Visit note: hire company, glazing equipment

The customer rents lifting equipment to glazing contractors from several depots. They want a walk-behind glazing robot: a machine that one operator steers on foot, and that picks up a pane, carries it through the building and sets it into its opening. We should plan for 150 machines a year.

What they need:
- 600 kg of glass held close in front of the machine. 250 kg at full reach or at its side.
- At full reach, the glass at least 1.0 m ahead of the front tyres. With 250 kg, the pane's middle at least 2.7 m above the floor.
- Their everyday pane is an insulating unit of 2370 x 2390 x 28 mm, about 230 kg. With it aboard, the machine must pass a clear opening 1,100 mm wide.
- The operator turns the pane between upright and lying format either way, and moves it 40 mm to either side, without moving the machine. The edges go into the frame, so they must stay free.
- At least 4 km/h empty. With glass, firm floors that slope up to 2.5 degrees.
- Indoor work without exhaust. Twelve panes a shift, then overnight charging from a 230 V socket.
- Under 1,200 kg without glass. Site cranes lift it from floor to floor. Anything taken off to lighten it weighs 20 kg at most, for one person.
- Building sites: rain, dust and knocks, and a new user every week.
- EN 13155 applies. No single failure of the holding system may drop a pane, and an emergency stop must not release it.

Our shop does general fabrication, machining, welding, painting and assembly. We have regular suppliers for castings, forgings, plastics, springs, electronics, hydraulics and surface treatment.

## Design

**What the glass asks of the machine**

Three cases size nearly everything: 600 kg drawn in straight ahead, 250 kg run out, and 250 kg at the side in a doorway. The everyday pane is 2.37 m wide, so it can't pass an 1,100 mm opening across the front. It has to travel edge-on beside the machine.

**Holding a pane by one face**

Edge clamps would sit where the frame has to go, so I use vacuum. Six 300 mm cups seal on a 286 mm lip. At 0.75 bar below atmosphere each pulls 4.8 kN. With a friction of 0.5 on dry glass, six hold 14.4 kN along the pane, against 5.9 kN for 600 kg.

One vacuum system would leave nothing after a leak. Two circuits feed three cups each, spread over both uprights. One alone holds about 6.4 kN, because it pulls off centre. That is twice the weight up to 325 kg, but the alarm only sounds at 0.7 bar, where the 6.0 kN left are twice no more than about 304 kg. Panes over 325 kg also hang in two safety straps, at most 3.5 kN each of 10 kN rated. The vacuum valves are bistable, so a stop or a dead battery leaves them where they stand.

**Not tipping over the front wheels**

Legs under the glass would stop at the sill, so the machine balances on its own weight. Drawn in with the boom level, the cups stand 645 mm ahead of the front axle: 600 kg x 0.66 m = 396 kg m. I estimate the machine's own 960 kg to act 0.67 m behind that axle, which gives 643 kg m.

A fixed boom long enough for full reach would put 600 kg at 1.36 m, or 816 kg m, and tip. So the boom telescopes by 700 mm and the load limit falls as it runs out. There 250 kg asks 340 kg m, and about 467 remain after the boom's own shift.

Sixteen ballast plates of 17 kg hang on the rear frame, 1.17 m behind the axle. Each has a hand hold and comes off after two knobs.

**Lifting with oil**

Electric screws would need a motor, brake and overload device at every joint. One 2 kW power pack serves five motions, and oil pressure also tells the limiter the load.

Two 45 mm lift cylinders give 28.6 kN each at 180 bar. The lever is 413 mm with the boom level but 315 mm fully down, with the glass almost as far out, so the low end decides: 57.3 kN x 0.315 m = 18.0 kN m. Glass and boom ask about 16.2 there.

The inner boom is 120 x 80 x 8 tube in S355. With 600 kg, the mouth sees about 7.4 kN m, or 90 MPa. It slides on nylon pads, with shims chosen to suit the two tubes. Two pegs hold each pad in the mouth, 76 mm apart. Their heads need 17 mm from the axis to turn, and the front ones have 21 mm to the mouth collar; 90 mm apart they would have only 14. The collar is welded on its front side only, so that no bead stands in that gap, and a slotted socket of at most 40 mm outside turns the pegs, because an open spanner would strike the collar. The telescope cylinder pulls 18 kN; I estimate dry pad drag at 14.3 kN at most.

**A wrist that keeps the pane upright**

The head must stay level from boom -25 to +62 degrees, and with room to tip it turns 135 degrees in all. A cylinder acting straight on the head would lose more than half its lever at the ends. A rocker and link keep at least 7.0 kN m with the pane upright, against about 5.4 for 600 kg.

An upright pin lets the operator swing the head 90 degrees each way and lock it every 45. Power there would add a drive and two more hoses. Side shift is 50 mm each way on two chromed 30 mm bars; its cylinder gives 8.8 kN against about 4 kN of bush friction. A self-locking worm slew drive turns the cup frame. Its 1.5 kN m carry 600 kg held 250 mm off centre.

**Driving and steering on foot**

The front wheels carry about 1.4 t under full load, so they drive. Each is rated at 900 kg. The transaxle gives 2 x 140 N m / 0.19 m = 1.47 kN. A loaded machine on 2.5 degrees needs about 1.13 kN. Spring brakes hold both half shafts.

Twin rear wheels steer by tiller through 80 degrees each way. Two stabilisers swing out and pin for loads over 250 kg, long reach and high work. Each has a switch for its arm and another for its lock pin.

**Plate, tube and turned bosses**

At 150 a year, laser-cut and folded plate needs no patterns and takes changes easily. The frame, boom and head are welded from S355 plate and tube. Welding pulls pivots out of line, so they are bored in line afterwards. Boom, head and tilt linkage turn in PTFE-lined bushes. Their pins are 42CrMo4. In the joints of boom, head and tilt linkage, a flat or a cross bolt keeps the pin still, so that only the bushes wear. The motor cowl is vacuum-formed ASA over one tool.

Cylinders, transaxle, wheels, slew drive, power pack, pumps, valves, cups and sensors are bought.

**Getting oil, air and signals to the wrist**

Lines rise inside the mast, loop round the boom pivot and run forward under a tray. An energy chain of radius 70 takes the telescope's stroke; the oil hose needs 45. A second valve bank on the nose means that only two oil hoses travel in the chain. Slack loops in woven sleeves cross the swivel. The control board sits in an IP66 box, and its four plugs differ in size so that none fits another's socket.

**Building and servicing it**

The transaxle slides in from the front and bolts up under a bridge plate. Steering, batteries, tanks and the wired electrics shelf follow. The boom goes on complete, then ballast, head, wrist, hood and cup frame. Four screws free the hood. The four pads in the boom's mouth come out forward once their pegs are out; the five at the tail come out with the inner boom.

**Check against the brief**

- 600 kg close in, 250 kg at reach or side: met by calculation; overload test to follow. Above 250 kg, or with the boom run out, both stabilisers must be out and pinned, also while driving.
- 1.0 m ahead of the tyres: met, 1,155 mm with the boom level.
- Pane's middle at 2.7 m: met, about 3.0 m, with both stabilisers pinned out.
- 1,100 mm opening: **missed** with the lean I expect, and to be tested once that is cut. Half the width over the tyres, 415, plus 520 to the cups and 28 of glass is 963 mm with the pane upright. Tyres and boom give under a side load; I estimate up to 6 degrees of lean, which puts the pane's edge about 125 mm further out, at 1,088 mm. With the boom level the lower edge comes as far in, across the 105 mm to the tyre, and strikes it. Tyres, boom or wrist have to be made stiffer, or the wrist given a way to level the pane, before release.
- Turning and fine placing: met, 180 degrees and 50 mm each way.
- Free edges: met up to 304 kg on dry glass, where the straps have to start; the cups stay over 300 mm inside the everyday pane's edges. **Missed** above that, where the straps run round the pane and must come off before it is seated. Such panes need a second set of six cups, three more on each circuit: one circuit alone then holds 2 x 6.4 = 12.8 kN against twice 5.9, which is too close to count on until a grip test confirms the friction of 0.5. Their weight hangs at the front, so lift and tipping have to be worked out again.
- No exhaust: met, battery drive.
- 4 km/h empty: met, 5 km/h. With glass it is held to 2 km/h.
- 2.5 degrees with glass: met straight ahead, where the limit is 3. **Missed** with the head aside and a stabiliser unpinned: 1.5 degrees, because I estimate tipping at 3.6 degrees on full steering lock. Sloping doorways need care. On whichever side the pane hangs, a narrow support roller has to stand in the 105 mm between tyre and pane, and none on the other side, where the 1,100 mm opening leaves only about 12 mm. Where it must stand to make 2.5 degrees safe has to be worked out, it will cost clearance over sills, and the pane's lean has to be cut first, because 6 degrees would bring the lower edge about 125 mm in, right across that gap.
- Twelve panes a shift: to be tested. About 120 Wh a pane makes 1.4 kWh of the battery's 2.4. The 20 A charger refills it overnight.
- Under 1,200 kg: met. The specification is 960 kg; adding up the pieces gives nearer 1,085. The extra cups and the doorway roller come on top, but 16 x 17 = 272 kg of ballast can come off for the crane. To be weighed.
- Craning: to be tested. There are four swivel eye bolts, but the boom and its hose tray stand between the left and right slings, so a spreader beam has to hold these apart. The front pair is reached only with the hood off.
- 20 kg loose parts: met, 17 kg.
- Rain, dust and knocks: to be tested. The hood isn't sealed; the control box and sensors are. That a new user each week pins the stabilisers and fits the straps correctly isn't shown either; first-time users have to try it.
- EN 13155: met by calculation up to 304 kg on dry glass; wet glass to be tested. **Missed** from there to 325 kg, where one circuit can fall short of twice the weight before the alarm sounds: the limiter has to ask for the straps from 304 kg. The standard also wants the pane held for five minutes without power, which a leak test has to prove. Above 325 kg it rests on the straps, and nothing senses them. **Missed** there once they come off for seating: one circuit alone then holds 6.4 kN against up to 5.9, short of twice the weight. The limiter allows 100 mm of lift until the operator confirms that they are on. The second set of cups is meant to close this gap too. Wet glass grips less than dry, so one circuit can't hold twice 325 kg there, and nothing senses water: the limiter allows 100 mm of lift at any weight until the operator confirms that the pane is dry under the cups. A wet one is wiped there first. Whether light panes may go up wet is for the test to show.
- Emergency stop: met. Oil and drive stop, vacuum and alarm stay alive.

Two more weak spots remain. The stabiliser rollers hang 20 mm above the floor, so the machine leans a little before they land. Steering at a standstill may take 140 N m, or about 230 N at the grips; that needs a trial with users.

The model that follows still lacks the extra cups and the doorway roller. Both hold up its release, because without them a pane could fall or the machine could tip. The model also still lacks anything to cut the pane's lean, and its limiter asks for the straps only above 325 kg instead of 304. Both hold up its release too.

design.py (build123d, millimetres) builds the pieces and their assembly, and ends with product, the parts list, where each made piece names the folder of its shop programs. Its other words: bodies: what moves as one, the first standing still; joins: how the copies of a body hold; joints: a tree, each at 0 in the pose drawn; flexible: thin and springy; stops: copies that meet at the end of a range; loops: pins that close a linkage; rolls: how it runs on the floor; cables: drawn only; order: each copy with the way it comes from, and how far; show: about six seconds of the product at work; along: threaded on before the wire is fixed; prop: only held or worked on; bends: pressed aside as the other moves; carries: the load of its use; yearly: how many are made in a year; spec: the ratings, loads, sizes and flows of such a product; drives: what moves each axis; tools: tool points with their payload. Part 1 of 5:

FILE: design.py
"""Walk-behind glazing robot, 600 kg: 24 V front drive, hydraulic telescopic boom, six-cup vacuum head."""

import math
from collections import namedtuple

from build123d import *


# The machine faces -y, its left side is +x, and the origin is on the floor under the front axle.
X, Y, Z = Vector(1, 0, 0), Vector(0, 1, 0), Vector(0, 0, 1)
SIDES = (1, -1)
UP = (Align.CENTER, Align.CENTER, Align.MIN)
DOWN = (Align.CENTER, Align.CENTER, Align.MAX)

# Stock sheet and plate, by nominal thickness
T2, T3, T5, T6, T8, T10, T12, T16, T19 = 1.9, 3.04, 4.76, 6.35, 7.94, 9.53, 12.7, 15.88, 19.05
CLEAR = {3: 3.2, 5: 5.5, 6: 6.6, 8: 9, 10: 11, 12: 13.5, 16: 17.5}  # ISO 273 clearance holes
G14 = 13.16  # ISO 228 G1/4 port
PITCH = {3: 0.5, 5: 0.8, 6: 1, 8: 1.25, 10: 1.5, 12: 1.75, 16: 2, 22: 1.5, 24: 1.5, 40: 1.5, G14: 1.337}
BOSS_PLAY = 0.4  # a welded boss in its cut hole
PRESS = 0.05  # interference of bushes and bearing rings

STEER, BOOM_ANGLE, TILT, SWIVEL, ROTATION = 35, 17, -17, 90, 2

# Ranges
STEER_LOCK = 80
BOOM_RANGE = (-25, 62)  # from level
TILT_RANGE = (-85, 50)  # from the boom
OVERRUN = 0.1  # a stop lies this far past the last lock hole, which is reamed from it, so the pin drops in at the stop
SHIFT = 50  # each way

# Wheels
WHEEL_R, HALF_TRACK, WHEELBASE, REAR_HALF_TRACK = 190, 340, 1380, 110
TYRE_W, REAR_TYRE_W, BEAD_R, RIM_R = 150, 100, 95, 107
TREAD_BLOCKS, TREAD_ROW = 48, 26
HUB_FACE, WHEEL_PCD, WHEEL_SPIGOT, WHEEL_DISC = 330, 100, 60, 6

# Chassis
TUB_HALF, TUB_FRONT, TUB_REAR = 240, -135, 890
TUB_BOTTOM, CREASE, SEAM, TUB_LEAN = 115, 240, 305, 10
TUB_FOOT = TUB_HALF - (CREASE - TUB_BOTTOM) * math.tan(math.radians(TUB_LEAN))
FLOOR, TUB_INSIDE = TUB_BOTTOM + T5, TUB_HALF - T5
FRAME_HALF, TAIL, DECK_TOP, SOLE, SKIRT = 180, 1520, 535, 400, 280
FRAME_OUT, DECK_UNDER, SOLE_TOP = FRAME_HALF + T10, DECK_TOP - T10, SOLE + T10
ARCH = (1110, 1210)  # the frame rises over the rear wheels between these
AXLE_TUBE, AXLE_SLOT, FILLER_L, BRIDGE = 56, 62, 117, 265
AXLE_BOLTS = [(x, y) for x in (-145, 145) for y in (-32, 32)]
TAB_W, TAB_H = 36, 30
TUB_PLUG_AT, TUB_PLUG_D = (780, 205), 20
NOSE_BOLT_HIGH, NOSE_BOLT_LOW = 270, 150  # height of the upper pair, half spread of the lower
NOSE_BOLTS = [(s * x, z) for s in SIDES for x, z in ((FRAME_OUT + TAB_H / 2, NOSE_BOLT_HIGH), (NOSE_BOLT_LOW, FLOOR + TAB_H / 2))]
HOOD_LINE = [(TUB_FRONT - 3, SEAM + 1), (-112, 385), (30, 425), (290, 475), (880, 530)]
HOOD_SCREWS, HOOD_SCREW_HIGH = (240, 800), 325
COWL_W, COWL_L, COWL_H, COWL_WALL, COWL_RIM, COWL_RIM_R, COWL_ALONG = 280, 210, 110, 2, 18, 50, 465
COWL_SCREWS = [(s * (COWL_W + COWL_RIM) / 2, y) for s in SIDES for y in (-40, 40)]
COWL_VENTS, VENT_D, VENT_DEEP = [(20 * k, COWL_L / 2, 85) for k in range(-2, 3)], 10, 25  # let out heat and charging gas
FENDER_LINE, FENDER_W = [(-95, 408), (65, 408), (165, 335), (205, 260)], 155
FENDER_BOLTS = [(-70, 278), (130, 278)]
RAM_HALF_SPREAD, RAM_FOOT = 95, (940, 170)
BALLAST_BARS, BALLAST_BAR_D, BALLAST_PLATES = [(1020, 465), (1400, 465)], 30, 8
EYE_BOLT_AT = (145, 1170)
FRONT_EYES = [(s * 95, 0) for s in SIDES]
HOSE_GATE, DECK_GATE, SPINE_GATE = (148, 465), (112, 1272), (1058, 350)
HOSE_GATE_SIZE, DECK_GATE_SIZE = (40, 84, 12), (108, 92, 12)
PANEL_HIGH, PANEL_HOLE = 468, 22.3  # IEC 60947-5-1 mounting hole
PANEL_PLACES, PANEL_DEEP, PANEL_STUD = (-125, -75, -25, 25, 75, 125), 45, (-140, 40)

# Under the hood
BATTERY, BATTERY_MID, BATTERY_PAD = (330, 171, 215), 412, (40, 120, 12)
SHELF_HIGH, SHELF_FRONT, SHELF_REAR, SHELF_TONGUE = 343, -282, 220, (102, 284)
SHELF_SCREWS = [(s * (FRAME_HALF - TAB_H / 2), y) for s in SIDES for y in (-203, 203)]
Unit = namedtuple("Unit", "length width height places studs", defaults=[()])
CONTROLLER = Unit(150, 96, 77, [(-78, -160)], [(63, -30), (16, 34)])
CHARGER, CHARGER_HIGH = Unit(270, 144, 56, [(0, 0)]), 227  # inside the front plate, which spreads its heat
CHARGER_STUDS = [(x, y) for x in (-144, 144) for y in (-55, 55)]
CONTACTOR = Unit(58, 58, 72, [(55, -232)], [(16, 0), (-16, 0)])
FUSE = Unit(40, 110, 36, [(128, -190)], [(0, 25.5), (0, -25.5)])  # ISO 8820-5 SF51 link
FUSE_BLOCK = Unit(66, 44, 34, [(55, -137)])
PUMP = Unit(120, 64, 88, [(-92, 168), (92, 168)])
VACUUM_VALVE, VACUUM_SENSOR_L = Unit(92, 30, 36, [(-52, 251), (52, 251)]), 48
SHELF_UNITS = {"Traction controller": CONTROLLER, "Main contactor": CONTACTOR, "Main fuse": FUSE, "Fuse block": FUSE_BLOCK, "Vacuum pump": PUMP, "Vacuum valve": VACUUM_VALVE}
RECEIVER = Unit(80, 60, 36, [(-125, 1460)])  # on the deck
INCLINOMETER = Unit(56, 30, 20, [(0, 0)])
FOOT_T, FOOT_REACH, UNIT_STUD = 3, 8, 12
PACK_AT, PACK_FEET = 785, [(x, y) for x in (-114, 114) for y in (-45, 45)]
TANK_AT, TANK_H, TANK_NECK = (140, 672), 310, 18
FLOOR_TABS, PLINTH = [*[(x, PACK_AT + y) for x, y in PACK_FEET], *[(s * TANK_AT[0], TANK_AT[1]) for s in SIDES]], FLOOR + T8
EARTH_AT, LUG_T = (-110, 1460), 1
ISOLATOR_AT, ISOLATOR_L, ISOLATOR_D, ISOLATOR_DEEP, ISOLATOR_SCREWS = (480, 277), 56, 33, 28, (-38, 38)
ISOLATOR_STUDS, ISOLATOR_STUD_L, ISOLATOR_WINDOW = (-14, 14), 22, (90, 80, 15)
CABLE_LUG_T, CABLE_LUG_D, CABLE_LUG_L = 3, 12, 36  # tubular lug, M10, for 35 mm2
TERMINAL, TERMINAL_D, TERMINAL_GATE = (135, 28, 18), 18, (56, 100, 10)
MOTOR_AT, MOTOR_R, ENCODER_R = (145, 5), 62, 52
BRAKE_AT, BRAKE_D, BRAKE_L = 252, 120, 52

# Control box. Its four sealed plugs differ in size, so that none fits another's header.
BOX, BOX_AT, BOX_WALL, BOX_CORNER, LID_T = (146, 222, 36), 20, 6, 28, 4
BOX_FEET = [(s * (BOX[0] / 2 + FOOT_REACH), y) for s in SIDES for y in (-75, 75)]
LID_SCREWS, LID_SCREW_DEEP = [(x, y) for x in (-65, 65) for y in (-103, 103)], 15
GASKET, GASKET_GROOVE = (2, 2.5), (3, 2)  # width and height
BOARD, BOARD_T, BOARD_LIFT, BOARD_SCREW_DEEP = (114, 192), 1.6, 8, 6
BOARD_HOLES = [(x, y) for x in (-52, 52) for y in (-90, -30, 30, 90)]
Header = namedtuple("Header", "ways place")
HEADERS = {"Power": Header(8, (25, -78)), "Chassis": Header(14, (-22, -78)), "Vacuum": Header(23, (0, 66)), "Rear": Header(35, (0, 10))}
HEADER_PITCH, HEADER_PIN, HEADER_HOLE, HEADER_W, HEADER_FLANGE, SHROUD_H = 4, 1.3, 1.75, 22, 5, 22
PLUG_H, PLUG_WALL, PLUG_PLAY, LATCH, LATCH_HIGH = 32, 2, 0.1, (6, 0.7, 3), 4

# Mast
MAST_W, MAST_D, MAST_WALL, MAST_L, MAST_LEAN, MAST_FOOT = 80, 160, 8, 600, 7, 1205
BOOM_PIVOT = (1470, 1105)
VALVE_SHELF, VALVE_OUT, VALVE_FEET, VALVE_FOOT_T = 690, 150, 68, 8
MAST_BANK, HEAD_BANK, BANK_HALF = (100, 125), (90, 64), 53.5
BANK_COVER, BANK_COVER_AT, BANK_TIES = (46, 84, 3), (24, 68), [(-14, 75), (-38, 75), (-26, 42)]
MAST_GATE, MAST_GATE_SIZE, CAP_GATE_SIZE, MAST_WAY = (16, 333), (84, 64, 14), (54, 66, 8), -7
MAST_DRAINS, DRAIN_D = (-55, 55), 14  # cavity wax is sprayed up the mast through these
PORT_PITCH, PORT_DEEP, HOSE_END_L = 30, 12, 36  # oil ports leave room for a 17 mm spanner
PENDANT_SIZE = (70, 190, 45)

# Stabilisers
STAB_TUBE, STAB_WALL, STAB_L, STAB_VENT = 50, 6, 505, 6
STAB_BAR, STAB_TAIL, STAB_ROOT, STAB_PIN = 60, 30, 110, 25  # a solid root takes both pins
STAB_AT, STAB_HIGH, STAB_OUT, STAB_LOCK, STAB_GAP, STAB_LIFT = 300, 168, 55, 65, STAB_BAR + 1, 102
STAB_STOP, STAB_GATE, STAB_GATE_D, STAB_COLLAR, STAB_RIBS = (43, 73), 204, 16, (32, 26), (-22, 30)
ROLLER_D, ROLLER_HUB, ROLLER_AXLE = 100, 41, 25  # swung out, the roller stands upright, 20 mm over the floor
SWITCH_D, SWITCH_PITCH, SWITCH_NOSE, SWITCH_L, SWITCH_GAP = 12, 1, 7, 33, 1.5  # IEC 60947-5-2 M12 x 1

# Steering; the bearings are ISO 355 32008, the nut ISO 2982 KM8
BEARING_BORE, BEARING_OD, BEARING_T, BEARING_CUP, SEAL_T = 40, 68, 19, 14.5, 0.3
HOUSING_D, HOUSING_L, HOUSING_FLANGE, HOUSING_FLANGE_T, HOUSING_PCD = 88, 160, 130, 12, 110
HOUSING_FOOT = SOLE - HOUSING_FLANGE_T
KINGPIN_FOOT, KINGPIN_TOP, KINGPIN_END, KINGPIN_THREAD = 365, 640, 35, 16
LEG, LEG_WALL, LEG_FOOT, REAR_AXLE_D, REAR_AXLE_HALF = 60, 6, 145, 35, 140
TILLER_HIGH, TILLER_HUB, TILLER_W, TILLER_H, TILLER_WALL = 608, 60, 50, 40, 3
TILLER_RUNS, TILLER_BENDS, TILLER_R, TILLER_BOLT = (110, 262, 80), (78, 88), 120, 22
TILLER_GATE, TILLER_GATE_D = 45, 14
TILLER_CROWN, TILLER_KEY_AT = [(-45, 28), (40, 38), (138, 22)], 85
POST_D, POST_L, POST_R = 25, 90, 100
POST_ANGLE = math.radians(STEER_LOCK) + math.asin((TILLER_W + POST_D) / 2 / POST_R)
POSTS = [(s * POST_R * math.sin(POST_ANGLE), WHEELBASE + POST_R * math.cos(POST_ANGLE)) for s in SIDES]
STEERING_SENSOR, MAGNET_H, MAGNET_STUD, MAGNET_HOLE, MAGNET_GAP = Unit(36, 30, 16, [(0, 0)]), 6, 10, 16, 2
SENSOR_HIGH = KINGPIN_TOP + MAGNET_H + MAGNET_GAP + STEERING_SENSOR.height
BRACKET_W, BRACKET_REACH, BRACKET_TOP, BRACKET_SCREWS = 48, 34, 322, [(s * 12, 306) for s in SIDES]

# Pivots: ISO 3547 flanged bushes in welded bosses, on headed pins
Bush = namedtuple("Bush", "bore outside length flange")
BIG_BUSH, SMALL_BUSH, BUSH_FLANGE_T = Bush(40, 44, 26, 53), Bush(30, 34, 16, 42), 2
Boss = namedtuple("Boss", "outside bore length")
MAIN_BOSS, SWIVEL_BOSS, RAM_BOSS = Boss(70, 44, 115), Boss(70, 44, 150), Boss(50, 30, 159)
HORN_BOSS, ROCKER_BOSS, LINK_BOSS = Boss(48, 34, 115), Boss(48, 34, 75), Boss(48, 34, 37)
PIN_PLAY, PIN_END_PLAY, PIN_HEAD, PIN_HEAD_T, PIN_HOLE_DEEP, CAP_D = 0.06, 0.6, 12, 6, 30, 50
PIN_FLAT, KEEPER, KEEPER_PLAY, CROSS_HOLE = 1, (12, 32), 0.4, 10.5  # the flat on a pin's head stands this far off its shank
LARGE_WASHER = (10.5, 30, 2.5)  # ISO 7093 M10

# Outer boom: x along it from the pivot, y up, z toward the machine's right
BOOM_H, BOOM_W, BOOM_WALL, BOOM_TAIL, BOOM_MOUTH, BOOM_RISE, BOOM_REACH = 160, 120, 8, -100, 1175, 130, 1345
RAM_EYE, TELESCOPE_FOOT = (420, -30), -50
PAD, PAD_AT, PAD_PITCH = (140, 66, 10), 1100, 76  # the front pegs' heads turn clear of the mouth collar
PEG_THREAD, PEG_D, PEG_L, PEG_RELIEF, PEG_HEAD, PEG_FLATS, PEG_HOLE = 24, 22, 17.5, 2, 34, 27, 22.5
MOUTH_LIP, TAIL_GATE, TAIL_GATE_SIZE, BOOM_SENSOR = 8, 8, (56, 66, 12), (60, 18)
SHIM = 1.52  # nominal; picked from 0.3 to 3 mm sheet to suit the two tubes
TRAY_W, TRAY_H, TRAY_FLOOR, TRAY_FROM, TRAY_TO = 80, 45, 170, -130, 980
CHAIN_W, CHAIN_H, CHAIN_R, CHAIN_LINK, CHAIN_BEND, CHAIN_FIXED, CHAIN_MOVING = 58, 30, 70, 35, 250, 970, 800
CHAIN_MID, CHAIN_SCREWS = -(BOOM_W + TRAY_W) / 2, (-20, 20)
OIL_LANES, AIR_LANES, BUS_LANE = [(19, 117), (6, 117)], [(-12, 125), (-21, 137)], (-4, 146)  # under the tray
SADDLES, SADDLE_HIGH, SADDLE_GATE_SIZE, HOSE_TURN, HOSE_SAG = (130, 900), 132, (58, 46, 8), 1120, 20
ACCUMULATOR_D, ACCUMULATOR_L, ACCUMULATOR_AT, ACCUMULATOR_DROP = 80, 220, 530, 62

# Inner boom and nose: from the tilt pin, axes as the boom's
INNER_H, INNER_W, INNER_WALL, INNER_TAIL, INNER_TIP = 120, 80, 8, -1335, -50
PUCK_D, PUCK_SPIGOT, PUCKS, TELESCOPE_EYE = 48, 20, (-1300, -1245), -115
NOSE_ROOT, NOSE_IN, NOSE_OUT = BOOM_MOUTH - BOOM_REACH + 6, INNER_W / 2 + T8, INNER_W / 2 + T8 + T10
ROCKER_FOOT, ROCKER_LINK, ROCKER_L, ROCKER_CRANK, ROCKER_GAP, ROCKER_R = (-102, 98), 260, 192, 20, 42, 34
ROCKER_EYE = (ROCKER_L * math.cos(math.radians(ROCKER_CRANK)), ROCKER_L * math.sin(math.radians(ROCKER_CRANK)))
LINK_L, LINK_W, HORN, TILT_FOOT = 252, 66, (85, 130), (-715, 325)
CHAIN_ARM_TOP = TRAY_FLOOR + T3 + 2 * CHAIN_R - BOOM_RISE
HEAD_VALVE_AT, NOSE_THROAT = (-380, 165), (NOSE_ROOT, 94, 22)
NOSE_TIE_AT, NOSE_TIE_L = (-320, 135), 200
UNION_AT, UNION_PORTS = (-350, 227), (46, 68)
HOOK_D, HOOK_AT, HOOK_POST, HOOK_ARM, HOOK_R, HOOK_EYE = 14, (-215, 150), 170, 125, 24, 290

# Cylinders
Ram = namedtuple("Ram", "bore rod tube stroke closed pin seat foot_w eye_w bare")
LIFT_RAM = Ram(45, 30, 52, 585, 748, 30, SMALL_BUSH.outside, 30, 30, 26)
TELESCOPE_RAM = Ram(50, 35, 58, 700, BOOM_REACH + TELESCOPE_EYE - TELESCOPE_FOOT, 20, 20.1, 101, 61, 8)
TILT_RAM = Ram(80, 40, 92, 295, 481, 30, SMALL_BUSH.outside, 94, 40, 11)  # the ends of its stroke are the stops of the tilt
RAM_BASE, RAM_PISTON, RAM_PORTS, RAM_BLOCK = 12, 30, (55, 85), 22
TELESCOPE_BLOCK, TRANSDUCER_L = 48, 42
SHIFT_BORE, SHIFT_ROD, SHIFT_TUBE, SHIFT_L, SHIFT_FLANGE, SHIFT_BOLTS = 32, 20, 44, 170, 12, (-36, 36)
SHIFT_PORTS, SHIFT_PORT_L = (35, 65), 44

# Head: x forward from the tilt pin. Swivel arm: x toward the glass from the swivel pin
SWIVEL_AT, HEAD_GAP, HEAD_DISC_R, HEAD_BACK, HEAD_WEB = (250, 45), 100, 100, -136, 128
LOCK_R, LOCK_D, LOCK_PLAY, LOCK_LIFT, LOCK_COLLAR = 75, 20, 0.3, 185, (26, 10)
SWITCH_TAB, SWITCH_BACK = (26, 36), 14.5
CLIP_WIRE, CLIP_L, CLIP_HOLE, CLIP_DROP, CLIP_PULL = 4, 78, 4.5, 7, 55  # DIN 11024
ARM_GAP, ARM_L, ARM_HALF, ARM_WEB = SWIVEL_BOSS.length + 2 * BUSH_FLANGE_T + 1, 150, 105, 44
SLIDE_W, SLIDE_H, SLIDE_D, BAR_AT, BAR_HALF = 290, 240, 72, 205, 85
CARRIAGE_HALF, CARRIAGE_AT = 75, 250
SLEW_D, SLEW_RING, SLEW_T, SLEW_BORE, SLEW_PCD, WORM_DROP, WORM_D = 270, 245, 86, 60, 215, 150, 76
SLEW_AT = CARRIAGE_AT + T16

# Cup frame: x toward the glass from the middle of the crossbeam, z along it
BEAM_H, BEAM_D, BEAM_WALL, BEAM_HALF, BEAM_PIN, BEAM_CLAMP = 80, 60, 4, 630, 500, 585
STUB_H, STUB_WALL, STUB_L, KNOB_STUD = 70, 5, 300, 25
COLLAR_PLAY = 1.4  # over the tube's rolling tolerance
STUB_DROP = (BEAM_H - STUB_H) / 2 - BEAM_WALL
UPRIGHT, UPRIGHT_WALL, UPRIGHT_L, UPRIGHT_AT, CUP_PITCH = 50, 4, 1140, 720, 455
CUP_D, CUP_FACE, CUP_T, CUP_STUDS, CUP_PORT, STUD_D, STUD_L = 300, 125, 40, 88, 88, 12, 40
CUP_LIP, NARROW_PITCH, STUB_STEP = 286, 310, 70  # the lip's inside; spare holes for narrow and for long panes
STUD_WASHER, STRAP = (10.5, 20, 2), (34, 70)  # ISO 7089 M10
CUP_STUD_PLACES = [(u * CUP_STUDS / 2, v * CUP_STUDS / 2) for u in SIDES for v in SIDES]
SPRING_D, SPRING_WIRE, SPRING_FREE = 17, 2, 36
STEM_D, STEM_COLLAR, STEM_STAND, STEM_THREAD = 24, 38, 18, 18
HANDLE_D, HANDLE_L, HANDLE_AT, GRIP_L = 18, 190, 42, 90
SLEEVE = (11, 16, UPRIGHT - 2 * UPRIGHT_WALL - 0.3)  # bore, outside and length; sawn to suit the tube
MANIFOLD, MANIFOLD_AT, MANIFOLD_PORTS, MANIFOLD_SCREWS = (100, 50, 30), {-1: 155, 1: 385}, (-25, 25), [(0, -15), (0, 15)]
FITTING_L, COUPLING_L, BEAM_GATE_D, HUB_GATE_D = 21, 44, 24, 40
EYE_W, EYE_HOLE, EYE_OUT, EYE_AT = 50, 22, 22, 530  # for the hooks of the safety straps
WEBBING_W, WEBBING_ROLL, STOW_AT, STOW_D = 35, 128, (700, 272), 25  # both straps, rolled up on a peg on the tub's right side
PANE_W, PANE_H, PANE_T, PANE_EDGE = 2370, 2390, 28, 14


def at(point, z=Z, x=None):
    """A place: its origin, and where its z and x point."""
    return Location(Plane(Vector(point), x_dir=x or (Y if abs(Vector(z).X) > 0.9 else X), z_dir=z))


def heading(start, end):
    return math.degrees(math.atan2(end[1] - start[1], end[0] - start[0]))


def polar(start, length, angle):
    return (start[0] + length * math.cos(math.radians(angle)), start[1] + length * math.sin(math.radians(angle)))


def turned(point, angle):
    return polar((0, 0), math.hypot(*point), heading((0, 0), point) + angle)


def past(face, reach):
    """How far from a pivot its stop stands, for a face that meets it at this reach."""
    return face / math.cos(math.radians(OVERRUN)) + reach * math.tan(math.radians(OVERRUN))


def bolt_circle(diameter, count, start=0):
    return [polar((0, 0), diameter / 2, start + 360 * k / count) for k in range(count)]


def contour(*corners):
    """A sketch through corners (x, y) or (x, y, radius)."""
    with BuildSketch() as shape:
        Polygon(*[c[:2] for c in corners], align=None)
        for x, y, radius in (c for c in corners if len(c) == 3 and c[2]):
            fillet(shape.vertices().sort_by_distance((x, y, 0))[0], radius)
    return shape.sketch


def folded(line, thickness, radius):
    """The section of a folded sheet that lies to the left of the line."""
    points = [Vector(*p) for p in line]
    ways = [(b - a).normalized() for a, b in zip(points, points[1:])]
    near, far = [], []
    for point, before, after in zip(points, ways[:1] + ways, ways + ways[-1:]):
        turn = before.cross(after).Z
        across = point + Z.cross(before + after) * (thickness / (1 + before.dot(after)))
        near.append((point.X, point.Y, (radius + thickness * (turn > 0)) * (before is not after)))
        far.append((across.X, across.Y, (radius + thickness * (turn < 0)) * (before is not after)))
    return contour(*near, *reversed(far))


def hollow_section(width, height, wall):
    """EN 10219 rectangular hollow section."""
    with BuildSketch() as shape:
        RectangleRounded(width, height, 2 * wall)
        RectangleRounded(width - 2 * wall, height - 2 * wall, wall, mode=Mode.SUBTRACT)
    return shape.sketch


def holes(diameter, *places, depth=None):
    """Holes in the part that is being built: through, or sunk from each place along its -z."""
    with Locations(*places):
        if depth:
            Cylinder(diameter / 2, depth, align=DOWN, mode=Mode.SUBTRACT)
        else:
            Hole(diameter / 2)


def flat_bar(length, width, thickness):
    with BuildPart() as bar:
        Box(length, width, thickness, align=UP)
    return bar.part


def round_part(*profile):
    """A body of revolution about z through (radius, z) corners."""
    with BuildPart() as part:
        with BuildSketch(Plane.XZ):
            add(contour(*profile))
        revolve(axis=Axis.Z)
    return part.part


def feet(unit):
    return [(x, y + s * (unit.width / 2 + FOOT_REACH)) for x, y in unit.places for s in SIDES]


def tub_side(side, along, high):
    """A place on the leaning side of the tub, z outward."""
    lean = math.radians(TUB_LEAN)
    return at((side * (TUB_HALF - (CREASE - high) * math.tan(lean)), along, high), (side * math.cos(lean), 0, -math.sin(lean)), Y)


def mast_point(back, up):
    """(y, z) of a point given across and along the leaning mast."""
    y, z = turned((back, up), -MAST_LEAN)
    return (MAST_FOOT + y, SOLE_TOP + z)


HOOD_SLOPE = heading(*HOOD_LINE[-2:])
ISOLATOR_SEAT = at((-TUB_HALF, *ISOLATOR_AT), -X)
ISOLATOR_POLES = [at((x, 0, -ISOLATOR_DEEP), -Z) for x in ISOLATOR_STUDS]
CHARGER_SEAT = at((0, TUB_FRONT, CHARGER_HIGH), Y)
STOW_SEAT = at((-TUB_HALF, *STOW_AT), -X)
STAB_END = Location((STAB_L, 0, 0), (0, -TUB_LEAN, 0)) * at((0, 0, 0), X)  # the mitre takes out the lean of the hinge
LEAN_SEAT = Location((-DECK_GATE[0], DECK_GATE[1], SOLE_TOP), 90)
MAST = Location((0, MAST_FOOT, SOLE_TOP), (-MAST_LEAN, 0, 0))
BRACKET_SEATS = [at((x, MAST_D / 2, z), Y) for x, z in BRACKET_SCREWS]
SENSOR_SEAT = at((0, WHEELBASE, SENSOR_HIGH), -Z)
COWL_SEAT = Location((0, *polar(HOOD_LINE[-2], COWL_ALONG, HOOD_SLOPE)), (HOOD_SLOPE, 0, 0))
TILLER_KNEE = (TILLER_RUNS[0] + TILLER_R * math.tan(math.radians(TILLER_BENDS[0] / 2)), 0)
TILLER_NECK = polar(TILLER_KNEE, TILLER_RUNS[1] + sum(TILLER_R * math.tan(math.radians(a / 2)) for a in TILLER_BENDS), TILLER_BENDS[0])
TILLER_DIP = TILLER_BENDS[0] - TILLER_BENDS[1]
TILLER_END = polar(TILLER_NECK, TILLER_RUNS[2] + TILLER_R * math.tan(math.radians(TILLER_BENDS[1] / 2)), TILLER_DIP)


# Chassis

def make_tub():
    half = [(TUB_FOOT, TUB_BOTTOM), (TUB_HALF, CREASE), (TUB_HALF, SEAM)]
    with BuildPart() as tub:
        with BuildSketch(Plane.XZ.offset(-TUB_REAR)):
            add(folded([(-x, z) for x, z in reversed(half)] + half, T5, 6))
        extrude(amount=TUB_REAR - TUB_FRONT)
        with BuildSketch(*[Plane(tub_side(s, TUB_FRONT, WHEEL_R)) for s in SIDES]):
            SlotCenterToCenter(-2 * TUB_FRONT, AXLE_SLOT)  # the transaxle slides in from the front
        extrude(amount=2 * T5, both=True, mode=Mode.SUBTRACT)
        holes(10, *[at((0, y, z), X) for y, z in FENDER_BOLTS])
        holes(10, *FLOOR_TABS)
        holes(12, (0, 60), (0, 640))  # drains
        holes(STAB_GATE_D, *[tub_side(s, STAB_GATE, STAB_HIGH) * Pos(0, 0, 1) for s in SIDES], depth=2 * T5)
        holes(TUB_PLUG_D, tub_side(1, *TUB_PLUG_AT) * Pos(0, 0, 1), depth=2 * T5)
        holes(STOW_D + BOSS_PLAY, STOW_SEAT, depth=T5)
        with BuildSketch(Plane(ISOLATOR_SEAT)):
            SlotOverall(ISOLATOR_L + 1, ISOLATOR_D + 1)
        extrude(amount=-T5, mode=Mode.SUBTRACT)
        holes(5, *[ISOLATOR_SEAT * Pos(x, 0) for x in ISOLATOR_SCREWS], depth=T5)
    return tub.part


def make_frame_plate():
    with BuildPart() as plate:
        with BuildSketch():
            add(contour((TUB_FRONT, FLOOR), (TUB_REAR, FLOOR), (TUB_REAR, SKIRT, 20), (ARCH[0], SKIRT, 30), (ARCH[1], SOLE - 10, 60), (TAIL, SOLE - 10),
                        (TAIL, DECK_TOP), (TUB_REAR - T8, DECK_TOP), (TUB_REAR - T8, 505), (560, 370, 100), (0, 350, 100), (TUB_FRONT, SEAM - 5)))
            with Locations((TUB_FRONT, WHEEL_R)):
                SlotCenterToCenter(-2 * TUB_FRONT, AXLE_SLOT, mode=Mode.SUBTRACT)
            with Locations(ISOLATOR_AT):
                RectangleRounded(*ISOLATOR_WINDOW, mode=Mode.SUBTRACT)  # room for the isolator's studs and a socket wrench
        extrude(amount=T10)
        holes(BALLAST_BAR_D + BOSS_PLAY, *BALLAST_BARS)
    return plate.part


def make_bulkhead():
    with BuildPart() as plate:
        with BuildSketch():
            with Locations((0, (FLOOR + DECK_TOP) / 2)):
                Rectangle(2 * FRAME_HALF, DECK_TOP - FLOOR)
            with Locations(*[(s * HOSE_GATE[0], HOSE_GATE[1]) for s in SIDES]):
                RectangleRounded(*HOSE_GATE_SIZE, mode=Mode.SUBTRACT)
        extrude(amount=T8)
    return plate.part


def wing(top):
    """Fills the gap between a frame plate and the tub's side."""
    toe = FLOOR + 12
    with BuildPart() as plate:
        with BuildSketch():
            Polygon((FRAME_OUT, FLOOR), (TUB_FOOT - 14, FLOOR), (TUB_INSIDE - 0.1 - (CREASE - toe) * math.tan(math.radians(TUB_LEAN)), toe),
                    (TUB_INSIDE - 0.1, CREASE + 1), (TUB_INSIDE - 0.1, SEAM - 10), (TUB_INSIDE - 1, top), (FRAME_OUT, top), align=None)
        extrude(amount=T8)
    return plate.part


def make_bulkhead_wing():
    return wing(DECK_TOP - 5)


def make_tub_rib():  # backs the stabiliser's lugs
    return wing(SEAM)


def make_axle_bridge():
    with BuildPart() as plate:
        Box(2 * FRAME_HALF, 110, T12, align=UP)
        holes(CLEAR[12], *AXLE_BOLTS)
        holes(CLEAR[16], *FRONT_EYES)
    return plate.part


def make_battery_tray():
    with BuildPart() as tray:
        with BuildSketch():
            RectangleRounded(BATTERY[0] + 20, 2 * BATTERY[1] + 44, 8)
            Rectangle(BATTERY[0] + 3, 2 * BATTERY[1] + 4, mode=Mode.SUBTRACT)
        extrude(amount=T8)
    return tray.part


def make_screw_tab():
    with BuildPart() as tab:
        Box(TAB_W, TAB_H, T8, align=UP)
        holes(8, (0, 0))
    return tab.part


def make_hood_tab():
    with BuildPart() as tab:
        with BuildSketch():
            with Locations((0, -20)):
                RectangleRounded(40, 70, 6)
        extrude(amount=T6)
        holes(6, (0, 0))
    return tab.part


def make_spine_plate():  # ties the lift cylinders' feet to the mast
    with BuildPart() as plate:
        with BuildSketch():
            add(contour((TUB_REAR, FLOOR), (985, FLOOR, 30), (ARCH[0], 330, 30), (ARCH[0], SOLE_TOP), (1260, SOLE_TOP), (1275, DECK_UNDER), (TUB_REAR, DECK_UNDER)))
        extrude(amount=T12)
        holes(RAM_BOSS.outside + BOSS_PLAY, RAM_FOOT)
        holes(50, SPINE_GATE)
    return plate.part


def make_sole_plate():
    with BuildPart() as plate:
        with Locations((0, (ARCH[0] + TAIL) / 2 - WHEELBASE)):
            Box(2 * FRAME_HALF, TAIL - ARCH[0], T10, align=UP)
        holes(HOUSING_D + 0.6, (0, 0))
        holes(DRAIN_D, *[(0, MAST_FOOT - WHEELBASE + y) for y in MAST_DRAINS])
        holes(8, *bolt_circle(HOUSING_PCD, 4, 45))
        holes(5, *[Pos(0, -WHEELBASE, -SOLE) * LEAN_SEAT * Pos(x, y) for x, y in feet(INCLINOMETER)])
    return plate.part


def make_deck():
    with BuildPart() as deck:
        with BuildSketch():
            with Locations((0, (TUB_REAR + TAIL) / 2)):
                Rectangle(2 * FRAME_HALF, TAIL - TUB_REAR)
            with Locations((0, MAST_FOOT + (DECK_TOP - T10 / 2 - SOLE_TOP) * math.tan(math.radians(MAST_LEAN)))):
                RectangleRounded(MAST_W + 1.6, MAST_D + 4.5, 15, mode=Mode.SUBTRACT)
            with Locations(*[(s * RAM_HALF_SPREAD, 1015) for s in SIDES]):
                SlotOverall(140, LIFT_RAM.tube + 11, rotation=90, mode=Mode.SUBTRACT)
            with Locations(*[(s * DECK_GATE[0], DECK_GATE[1]) for s in SIDES]):
                RectangleRounded(*DECK_GATE_SIZE, mode=Mode.SUBTRACT)
        extrude(amount=T10)
        holes(HOUSING_D + 0.6, (0, WHEELBASE))
        holes(POST_D + BOSS_PLAY, *POSTS)
        holes(CLEAR[16], *[(s * EYE_BOLT_AT[0], EYE_BOLT_AT[1]) for s in SIDES])
        holes(5, *feet(RECEIVER))
    return deck.part


def make_eye_bolt_pad():
    with BuildPart() as pad:
        Box(44, 44, T16, align=UP)
        holes(16, (0, 0))
    return pad.part


def make_mast():
    with BuildPart() as mast:
        with BuildSketch(Plane.XY.offset(MAST_L)):
            add(hollow_section(MAST_W, MAST_D, MAST_WALL))
        extrude(amount=-MAST_L - MAST_D)
        split(bisect_by=Plane.XY.rotated((MAST_LEAN, 0, 0)))
        with BuildSketch(Plane(at((MAST_W / 2, *MAST_GATE), X))):
            RectangleRounded(*MAST_GATE_SIZE)  # hose way
        extrude(amount=-MAST_WALL, mode=Mode.SUBTRACT)
        holes(8, *BRACKET_SEATS, depth=MAST_WALL)
    return mast.part


def make_mast_cap():
    with BuildPart() as cap:
        with BuildSketch():
            RectangleRounded(MAST_W - MAST_WALL, MAST_D - MAST_WALL, 12)
            with Locations((0, MAST_GATE[0])):
                RectangleRounded(*CAP_GATE_SIZE, mode=Mode.SUBTRACT)  # hose way
        extrude(amount=T5)
    return cap.part


def make_mast_head():
    y, z = BOOM_PIVOT
    with BuildPart() as plate:
        with BuildSketch():
            add(contour((*mast_point(-50, 370), 20), (*mast_point(60, 370), 20), (y + 62, z + 2, 45), (y + 2, z + 60, 45), (*mast_point(-50, MAST_L - 10), 20)))
        extrude(amount=T12)
        holes(MAIN_BOSS.outside + BOSS_PLAY, BOOM_PIVOT)
    return plate.part


def make_valve_shelf():
    with BuildPart() as shelf:
        with BuildSketch():
            add(contour((MAST_W / 2, -82), (215, -82, 12), (215, 82, 12), (MAST_W / 2 + 12, 82, 12), (MAST_W / 2, 25)))
            with Locations((DECK_GATE[0], 0)):
                RectangleRounded(*DECK_GATE_SIZE, mode=Mode.SUBTRACT)
        extrude(amount=T8)
        holes(8, *[(VALVE_OUT, s * VALVE_FEET) for s in SIDES])
    return shelf.part


def make_stop_post():
    with BuildPart() as post:
        Cylinder(POST_D / 2, POST_L + T10, align=UP)
    return post.part


def make_ballast_bar():
    length = T10 + BALLAST_PLATES * T19 - 3
    with BuildPart() as bar:
        Cylinder(BALLAST_BAR_D / 2, length, align=UP)
        chamfer(bar.edges().filter_by(GeomType.CIRCLE), 1)
        holes(10, (0, 0, length), depth=PIN_HOLE_DEEP)
    return bar.part


def make_ballast_plate():
    with BuildPart() as plate:
        with BuildSketch():
            add(contour((TUB_REAR + 20, SKIRT, 15), (ARCH[0], SKIRT, 30), (ARCH[1], SOLE - 10, 60), (TAIL, SOLE - 10, 15), (TAIL, DECK_TOP + 5, 15), (TUB_REAR + 20, DECK_TOP + 5, 15)))
            with Locations((1160, 495)):
                SlotOverall(110, 32, mode=Mode.SUBTRACT)  # hand hold
        extrude(amount=T19)
        holes(BALLAST_BAR_D + 0.8, *BALLAST_BARS)
    return plate.part


def make_front_plate():
    half = [(TUB_FOOT, TUB_BOTTOM, 10), (TUB_HALF, CREASE), (TUB_HALF, SEAM, 3)]
    with BuildPart() as plate:
        with BuildSketch():
            add(contour(*half, *[(-c[0], *c[1:]) for c in reversed(half)]))
        extrude(amount=T5)
        holes(10, *NOSE_BOLTS)
    return plate.part


def make_slot_filler():  # shuts the tub's axle slot behind the front plate
    with BuildPart() as filler:
        with BuildSketch():
            with Locations((TUB_FRONT, 0)):
                Rectangle(FILLER_L, AXLE_SLOT - 2, align=(Align.MIN, Align.CENTER))
            Circle(AXLE_SLOT / 2, mode=Mode.SUBTRACT)
        extrude(amount=T5)
    return filler.part


def make_rear_panel():
    with BuildPart() as panel:
        with BuildSketch():
            RectangleRounded(2 * FRAME_HALF + 16, 130, 5)
        extrude(amount=T2)
        holes(10, *[(s * (FRAME_HALF - TAB_H / 2), 0) for s in SIDES])
        holes(PANEL_HOLE, *[(x, 0) for x in PANEL_PLACES])
        holes(CLEAR[5], PANEL_STUD)  # earth stud, on a spot masked from the coat
    return panel.part


def make_hood_top():
    with BuildPart() as top:
        with BuildSketch(Plane.YZ):
            add(folded(HOOD_LINE[::-1], T2, 3))
        extrude(amount=TUB_INSIDE, both=True)
        with BuildSketch(Plane(COWL_SEAT)):
            RectangleRounded(COWL_W - 30, COWL_L - 20, 40)  # the power pack's motor stands in the cowl
        extrude(amount=2 * T2, both=True, mode=Mode.SUBTRACT)
        holes(CLEAR[5], *[COWL_SEAT * Pos(x, y, 1) for x, y in COWL_SCREWS], depth=2 * T2)
    return top.part


def make_hood_side():
    with BuildPart() as side:
        with BuildSketch():
            add(contour(HOOD_LINE[0], (HOOD_LINE[-1][0], HOOD_LINE[0][1]), HOOD_LINE[-1], *[(*p, 5) for p in HOOD_LINE[-2:0:-1]]))
        extrude(amount=T2)
        holes(7.5, *[(y, HOOD_SCREW_HIGH) for y in HOOD_SCREWS])
    return side.part


def cowl_body(inset):
    """The cowl's crown, set in from its outside."""
    with BuildPart() as crown:
        with BuildSketch():
            RectangleRounded(COWL_W - 2 * inset, COWL_L - 2 * inset, 60 - inset)
        extrude(amount=COWL_H - inset, taper=6)
        fillet(crown.edges().group_by(Axis.Z)[-1], 40 - inset)
    return crown.part


def make_cowl():
    with BuildPart() as cowl:
        with BuildSketch():
            RectangleRounded(COWL_W + 2 * COWL_RIM, COWL_L + 2 * COWL_RIM, COWL_RIM_R)
        extrude(amount=COWL_WALL)
        add(cowl_body(0))
        add(cowl_body(COWL_WALL), mode=Mode.SUBTRACT)
        holes(CLEAR[6], *COWL_SCREWS)
        holes(VENT_D, *[at(vent, Y) for vent in COWL_VENTS], depth=VENT_DEEP)
    return cowl.part


def make_fender_plate():
    with BuildPart() as plate:
        with BuildSketch():
            add(contour((-125, FENDER_LINE[-1][1], 8), *[(y + 4, z + 6 * (z > SEAM), 8) for y, z in FENDER_LINE[:0:-1]], (-102, FENDER_LINE[0][1] + 6, 8), (-125, 340, 40)))
        extrude(amount=T3)
        holes(CLEAR[8], *FENDER_BOLTS)
    return plate.part


def make_fender_wing():
    with BuildPart() as fender:
        with BuildSketch():
            add(folded(FENDER_LINE, T3, 4))
        extrude(amount=FENDER_W)
    return fender.part


def make_shelf():
    half = [(FRAME_HALF - 2, SHELF_FRONT), (FRAME_HALF - 2, SHELF_REAR), (SHELF_TONGUE[0], SHELF_REAR), SHELF_TONGUE]
    with BuildPart() as shelf:
        with BuildSketch():
            add(contour(*[(s * x, y, 5) for s in SIDES for x, y in half[::s]]))
            with Locations(*[(s * TERMINAL[0], 0) for s in SIDES]):
                RectangleRounded(*TERMINAL_GATE, mode=Mode.SUBTRACT)  # over the battery terminals
        extrude(amount=T5)
        holes(10, *SHELF_SCREWS)
        holes(5, *[p for unit in SHELF_UNITS.values() for p in feet(unit)], *[(x, BOX_AT + y) for x, y in BOX_FEET])
    return shelf.part


def make_battery_pad():
    return flat_bar(*BATTERY_PAD)


def header_pins(header):
    """Three staggered rows, in the order of the pins' numbers."""
    long = (header.ways + 1) // 3
    return [((k - (count - 1) / 2) * HEADER_PITCH, row * HEADER_PITCH) for row, count in ((1, long), (0, long - 1), (-1, long)) for k in range(count)]


def header_size(header, grow=0):
    return (2 * (header_pins(header)[-1][0] + grow) + HEADER_W, HEADER_W + 2 * grow)


def make_control_board():
    with BuildPart() as board:
        Box(*BOARD, BOARD_T, align=UP)
        holes(CLEAR[3], *BOARD_HOLES)
        holes(HEADER_HOLE, *[Vector(header.place) + pin for header in HEADERS.values() for pin in header_pins(header)])
    return board.part


# Stabilisers

def make_stabiliser_lug():
    with BuildPart() as lug:
        with BuildSketch():
            add(contour((-46, -STAB_OUT), (95, -STAB_OUT), (95, 20, 25), (20, 95, 25), (-46, 95, 25)))
        extrude(amount=T12)
        holes(STAB_PIN, (0, 0))
        holes(LOCK_D, (STAB_LOCK, 0), (0, STAB_LOCK))
    return lug.part


def switch_plate(length, width, thickness):
    """A flat bar, tapped for a proximity switch."""
    with BuildPart() as plate:
        Box(length, width, thickness, align=UP)
        holes(SWITCH_D, (0, 0))
    return plate.part


def make_stabiliser_stop():
    return switch_plate(STAB_STOP[1] - STAB_STOP[0], STAB_GAP, T8)


# A roller that lifts its drive wheel carries 4.6 kN: 165 MPa in the tube, 91 at the lock hole and 167 under the pivot pin.
def make_stabiliser_root():
    with BuildPart() as root:
        with BuildSketch(Plane.YZ.offset(-STAB_TAIL)):
            Rectangle(STAB_BAR, STAB_BAR)
        extrude(amount=STAB_TAIL + STAB_ROOT)
        holes(STAB_PIN, (0, 0))
        holes(LOCK_D, (STAB_LOCK, 0))
    return root.part


def make_stabiliser_arm():
    with BuildPart() as arm:
        with BuildSketch(Plane.YZ.offset(STAB_ROOT)):
            add(hollow_section(STAB_TUBE, STAB_TUBE, STAB_WALL))
        extrude(amount=STAB_L)
        split(bisect_by=Plane(STAB_END), keep=Keep.BOTTOM)
        holes(STAB_VENT, at((STAB_L - 20, 0, -STAB_TUBE / 2), -Z), depth=STAB_WALL)  # vent and drain
    return arm.part


def make_stabiliser_end():
    with BuildPart() as end:
        with BuildSketch():
            RectangleRounded(STAB_TUBE - 3, STAB_TUBE - 3, 7)
        extrude(amount=T16)
        holes(ROLLER_AXLE + BOSS_PLAY, (0, 0))
    return end.part


def make_roller_axle():  # welded into the arm's end plate from behind
    with BuildPart() as axle:
        with Locations((0, 0, ROLLER_HUB)):
            Cylinder(ROLLER_AXLE / 2, ROLLER_HUB + T16 + 6, align=DOWN)
        chamfer(axle.edges().filter_by(GeomType.CIRCLE), 1)
        holes(10, (0, 0, ROLLER_HUB), depth=PIN_HOLE_DEEP)
    return axle.part


# Steering

def make_steering_housing():
    with BuildPart() as housing:
        Cylinder(HOUSING_D / 2, HOUSING_L, align=UP)
        Cylinder(HOUSING_FLANGE / 2, HOUSING_FLANGE_T, align=UP)
        holes(BEARING_OD - 8, (0, 0))
        holes(BEARING_OD - PRESS, (0, 0, BEARING_T), (0, 0, HOUSING_L), depth=BEARING_T)
        rims = housing.edges().filter_by(GeomType.CIRCLE).group_by(Axis.Z)
        chamfer(rims[0] + rims[-1], 1)
        holes(CLEAR[8], *bolt_circle(HOUSING_PCD, 4, 45))
    return housing.part


def make_kingpin():  # from the lower bearing's face
    foot, top, thread_end = KINGPIN_FOOT - HOUSING_FOOT, KINGPIN_TOP - HOUSING_FOOT, HOUSING_L + KINGPIN_THREAD
    seat, tight, end = (BEARING_BORE - 0.02) / 2, (BEARING_BORE + PRESS) / 2, (KINGPIN_END - PIN_PLAY) / 2
    with BuildPart() as kingpin:
        add(round_part((0, foot), (41, foot), (42, foot + 1), (42, foot + 10), (25, foot + 10), (25, -SEAL_T), (tight, -SEAL_T), (tight, BEARING_T), (seat, BEARING_T + 2),
                       (seat, thread_end - 1.5), (seat - 1.5, thread_end), (end, thread_end), (end, top - 1), (end - 1, top), (0, top)))
        holes(10.2, at((0, 0, TILLER_HIGH - HOUSING_FOOT), X))
        holes(8, (0, 0, top), depth=MAGNET_HOLE)
    return kingpin.part


def make_steering_leg():
    with BuildPart() as leg:
        with BuildSketch(Plane.YZ.offset(LEG_FOOT - WHEEL_R)):
            add(hollow_section(LEG, LEG, LEG_WALL))
        extrude(amount=KINGPIN_FOOT - LEG_FOOT)
        holes(REAR_AXLE_D, (0, 0))
    return leg.part


def make_rear_axle():
    half = REAR_AXLE_HALF - 1
    with BuildPart() as axle:
        Cylinder((REAR_AXLE_D - 0.04) / 2, 2 * half)
        chamfer(axle.edges().filter_by(GeomType.CIRCLE), 1)
        holes(10, *[at((0, 0, s * half), Z * s) for s in SIDES], depth=PIN_HOLE_DEEP)
    return axle.part


def make_tiller_hub():
    with BuildPart() as hub:
        Box(TILLER_HUB, TILLER_HUB, TILLER_HUB)
        holes(KINGPIN_END, (0, 0))
        holes(10.2, at((0, 0, 0), X))
    return hub.part


def make_tiller():
    with BuildPart() as tiller:
        with BuildLine() as path:
            FilletPolyline((0, 0), TILLER_KNEE, TILLER_NECK, TILLER_END, radius=TILLER_R)
        with BuildSketch(Plane.YZ):
            add(hollow_section(TILLER_H, TILLER_W, TILLER_WALL))
        sweep(path=path.wire())
        holes(CLEAR[10], polar(TILLER_END, -TILLER_BOLT, TILLER_DIP))
        holes(TILLER_GATE_D, at((TILLER_GATE, 0, -TILLER_W / 2), -Z), depth=TILLER_WALL)
    return tiller.part


def make_sensor_bracket():  # holds the steering sensor over the kingpin
    top = mast_point(MAST_D / 2, BRACKET_TOP)
    knee = (top[0] - (top[1] - SENSOR_HIGH) * math.tan(math.radians(MAST_LEAN)), SENSOR_HIGH)
    with BuildPart() as bracket:
        with BuildSketch(Plane.YZ):
            add(folded([top, knee, (WHEELBASE + BRACKET_REACH, SENSOR_HIGH)], T5, 6))
        extrude(amount=BRACKET_W / 2, both=True)
        holes(CLEAR[8], *[MAST * seat * Pos(0, 0, T5 + 1) for seat in BRACKET_SEATS], depth=2 * T5)
        holes(5, *[SENSOR_SEAT * Pos(x, y) for x, y in feet(STEERING_SENSOR)], depth=T5)
    return bracket.part


# Bosses and pins

def make_boss(size):
    with BuildPart() as boss:
        Cylinder(size.outside / 2, size.length)
        holes(size.bore, (0, 0))
        chamfer(boss.edges().filter_by(GeomType.CIRCLE), 0.8)
    return boss.part


def make_ram_boss():
    with BuildPart() as boss:
        add(make_boss(RAM_BOSS))
        holes(CROSS_HOLE, at((0, 0, 0), X))
    return boss.part


Pin = namedtuple("Pin", "d grip key", defaults=[None])

PINS = {
    "Main pin": Pin(BIG_BUSH.bore, BOOM_W + 2 * T12, "flat"),
    "Swivel pin": Pin(BIG_BUSH.bore, ARM_GAP + 2 * T16, "flat"),
    "Lift pin": Pin(LIFT_RAM.pin, 2 * RAM_HALF_SPREAD + LIFT_RAM.eye_w, "bolt"),
    "Horn pin": Pin(SMALL_BUSH.bore, BOOM_W + 2 * T12, "flat"),
    "Nose pin": Pin(SMALL_BUSH.bore, 2 * NOSE_OUT, "flat"),
    "Rocker pin": Pin(SMALL_BUSH.bore, ROCKER_GAP + 2 * T12, "flat"),
    "Telescope foot pin": Pin(TELESCOPE_RAM.pin, BOOM_W),
    "Telescope eye pin": Pin(TELESCOPE_RAM.pin, 2 * NOSE_OUT),
    "Stabiliser pin": Pin(STAB_PIN, STAB_GAP + 2 * T12),
    "Upright pin": Pin(LOCK_D, BEAM_H),
}


def make_pin(name):
    size = PINS[name]
    length = round(size.grip + PIN_END_PLAY, 1)
    with BuildPart() as pin:
        Cylinder((size.d + PIN_HEAD) / 2, PIN_HEAD_T, align=UP)
        Cylinder((size.d - PIN_PLAY) / 2, length, align=DOWN)
        rims = pin.edges().filter_by(GeomType.CIRCLE).group_by(Axis.Z)
        chamfer(rims[0] + rims[-1], 1)
        holes(10, at((0, 0, -length), -Z), depth=PIN_HOLE_DEEP)
        if size.key == "flat":
            split(bisect_by=Plane.YZ.offset(size.d / 2 + PIN_FLAT), keep=Keep.BOTTOM)
        if size.key == "bolt":
            holes(CROSS_HOLE, at((0, 0, -size.grip / 2), X))
    return pin.part


def make_pin_cap():
    with BuildPart() as cap:
        Cylinder(CAP_D / 2, T5, align=UP)
        holes(CLEAR[10], (0, 0))
    return cap.part


def make_pin_keeper():
    return flat_bar(*KEEPER, T5)


def lock_pin(grip, collar, tip=10):
    """A drop pin with a collar, tapped for its knob."""
    length, shank, rim, top = round(grip) + tip, (LOCK_D - LOCK_PLAY) / 2, collar[0] / 2, collar[1]
    with BuildPart() as pin:
        add(round_part((0, -length), (shank - 2, -length), (shank, 5 - length), (shank, 0), (rim, 0), (rim, top - 1), (rim - 1, top), (0, top)))
        holes(8, (0, 0, top), depth=20)
    return pin.part


def make_swivel_lock_pin():
    with BuildPart() as pin:
        add(lock_pin(PINS["Swivel pin"].grip, LOCK_COLLAR, CLIP_DROP + 12))
        holes(CLIP_HOLE, at((0, 0, -PINS["Swivel pin"].grip - CLIP_DROP), X))
    return pin.part


def make_stabiliser_lock_pin():
    return lock_pin(PINS["Stabiliser pin"].grip, STAB_COLLAR)


# Boom

def tube_faces(along, height, width):
    """Places on the top, bottom and both sides of a tube that runs along x, z outward."""
    return [at(X * along + way * (size / 2), way, X) for way, size in ((Y, height), (-Y, height), (Z, width), (-Z, width))]


PAD_PEGS = [spot for s in SIDES for spot in tube_faces(PAD_AT + s * PAD_PITCH / 2, BOOM_H, BOOM_W)]
ANGLE_SEAT = Pos(*BOOM_SENSOR, BOOM_W / 2)
PUCK_SEATS = tube_faces(PUCKS[0], INNER_H, INNER_W) + tube_faces(PUCKS[1], INNER_H, INNER_W)[:1]


def make_outer_boom():
    with BuildPart() as boom:
        with BuildSketch(Plane.YZ.offset(BOOM_TAIL)):
            add(hollow_section(BOOM_H, BOOM_W, BOOM_WALL))
        extrude(amount=BOOM_MOUTH - BOOM_TAIL)
        holes(TELESCOPE_RAM.pin, (TELESCOPE_FOOT, 0))
        holes(PEG_THREAD, *PAD_PEGS, depth=BOOM_WALL)
        holes(5, *[ANGLE_SEAT * Pos(x, y) for x, y in feet(INCLINOMETER)], depth=BOOM_WALL)
    return boom.part


def make_mouth_collar():
    with BuildPart() as collar:
        with BuildSketch():
            RectangleRounded(BOOM_H + 2 * MOUTH_LIP, BOOM_W + 2 * MOUTH_LIP, 2 * BOOM_WALL)
            RectangleRounded(BOOM_H + COLLAR_PLAY, BOOM_W + COLLAR_PLAY, 2 * BOOM_WALL, mode=Mode.SUBTRACT)
        extrude(amount=T8)
    return collar.part


def make_boom_cheek():
    with BuildPart() as cheek:
        with BuildSketch():
            add(contour((-62, 100, 10), (-62, -62, 60), (150, -85, 100), (RAM_EYE[0] + 35, -78, 45), (595, 60, 20), (595, 100, 10)))
        extrude(amount=T12)
        holes(BIG_BUSH.bore, (0, 0))
        holes(RAM_BOSS.outside + BOSS_PLAY, RAM_EYE)
    return cheek.part


def make_boom_cap():
    with BuildPart() as cap:
        with BuildSketch():
            RectangleRounded(BOOM_H - BOOM_WALL, BOOM_W - BOOM_WALL, 12)
            with Locations((TAIL_GATE, 0)):
                RectangleRounded(*TAIL_GATE_SIZE, mode=Mode.SUBTRACT)  # hose way
            with Locations((BOOM_WALL - BOOM_H / 2, 0)):
                SlotCenterToCenter(BOOM_WALL, DRAIN_D, mode=Mode.SUBTRACT)  # drain
        extrude(amount=T5)
    return cap.part


def make_chain_tray():
    with BuildPart() as tray:
        with BuildSketch(Plane.YZ.offset(TRAY_FROM)):
            add(folded([(-TRAY_W / 2, TRAY_H), (-TRAY_W / 2, 0), (TRAY_W / 2, 0), (TRAY_W / 2, TRAY_H)], T3, 3))
        extrude(amount=TRAY_TO - TRAY_FROM)
        holes(CLEAR[5], *[(CHAIN_FIXED - 10, y) for y in CHAIN_SCREWS])
    return tray.part


def make_hose_saddle():
    with BuildPart() as saddle:
        with BuildSketch():
            add(contour((-36, TRAY_FLOOR), (-36, 102, 8), (36, 102, 8), (36, TRAY_FLOOR)))
            with Locations((0, SADDLE_HIGH)):
                RectangleRounded(*SADDLE_GATE_SIZE, mode=Mode.SUBTRACT)
        extrude(amount=T5)
    return saddle.part


def make_accumulator_hanger():
    with BuildPart() as plate:
        with BuildSketch():
            add(contour((ACCUMULATOR_DROP, -49), (ACCUMULATOR_DROP, 49), (-49, 49, 48), (-49, -49, 48)))
        extrude(amount=T6)
        holes(22.5, (0, 0))
    return plate.part


def make_mouth_pad(thickness=PAD[2]):
    with BuildPart() as pad:
        Box(*PAD[:2], thickness, align=UP)
        holes(PEG_HOLE, *[(s * PAD_PITCH / 2, 0) for s in SIDES])
    return pad.part


def make_mouth_shim():
    return make_mouth_pad(SHIM)


def make_pad_peg():  # two plain pegs take a pad's drag, 7.7 kN at most, at 22 MPa
    tip, shank, crest, head = -PEG_L, PEG_D / 2, PEG_THREAD / 2, PEG_HEAD / 2
    with BuildPart() as peg:
        add(round_part((0, tip), (shank - 0.5, tip), (shank, tip + 0.5), (shank, -BOOM_WALL), (crest, 1 - BOOM_WALL), (crest, -PEG_RELIEF), (shank, -PEG_RELIEF), (shank, 0),
                       (head, 0), (head, PIN_HEAD_T - 1), (head - 1, PIN_HEAD_T), (0, PIN_HEAD_T)))
        Box(PEG_FLATS, 2 * PEG_HEAD, 2 * PEG_HEAD, mode=Mode.INTERSECT)
    return peg.part
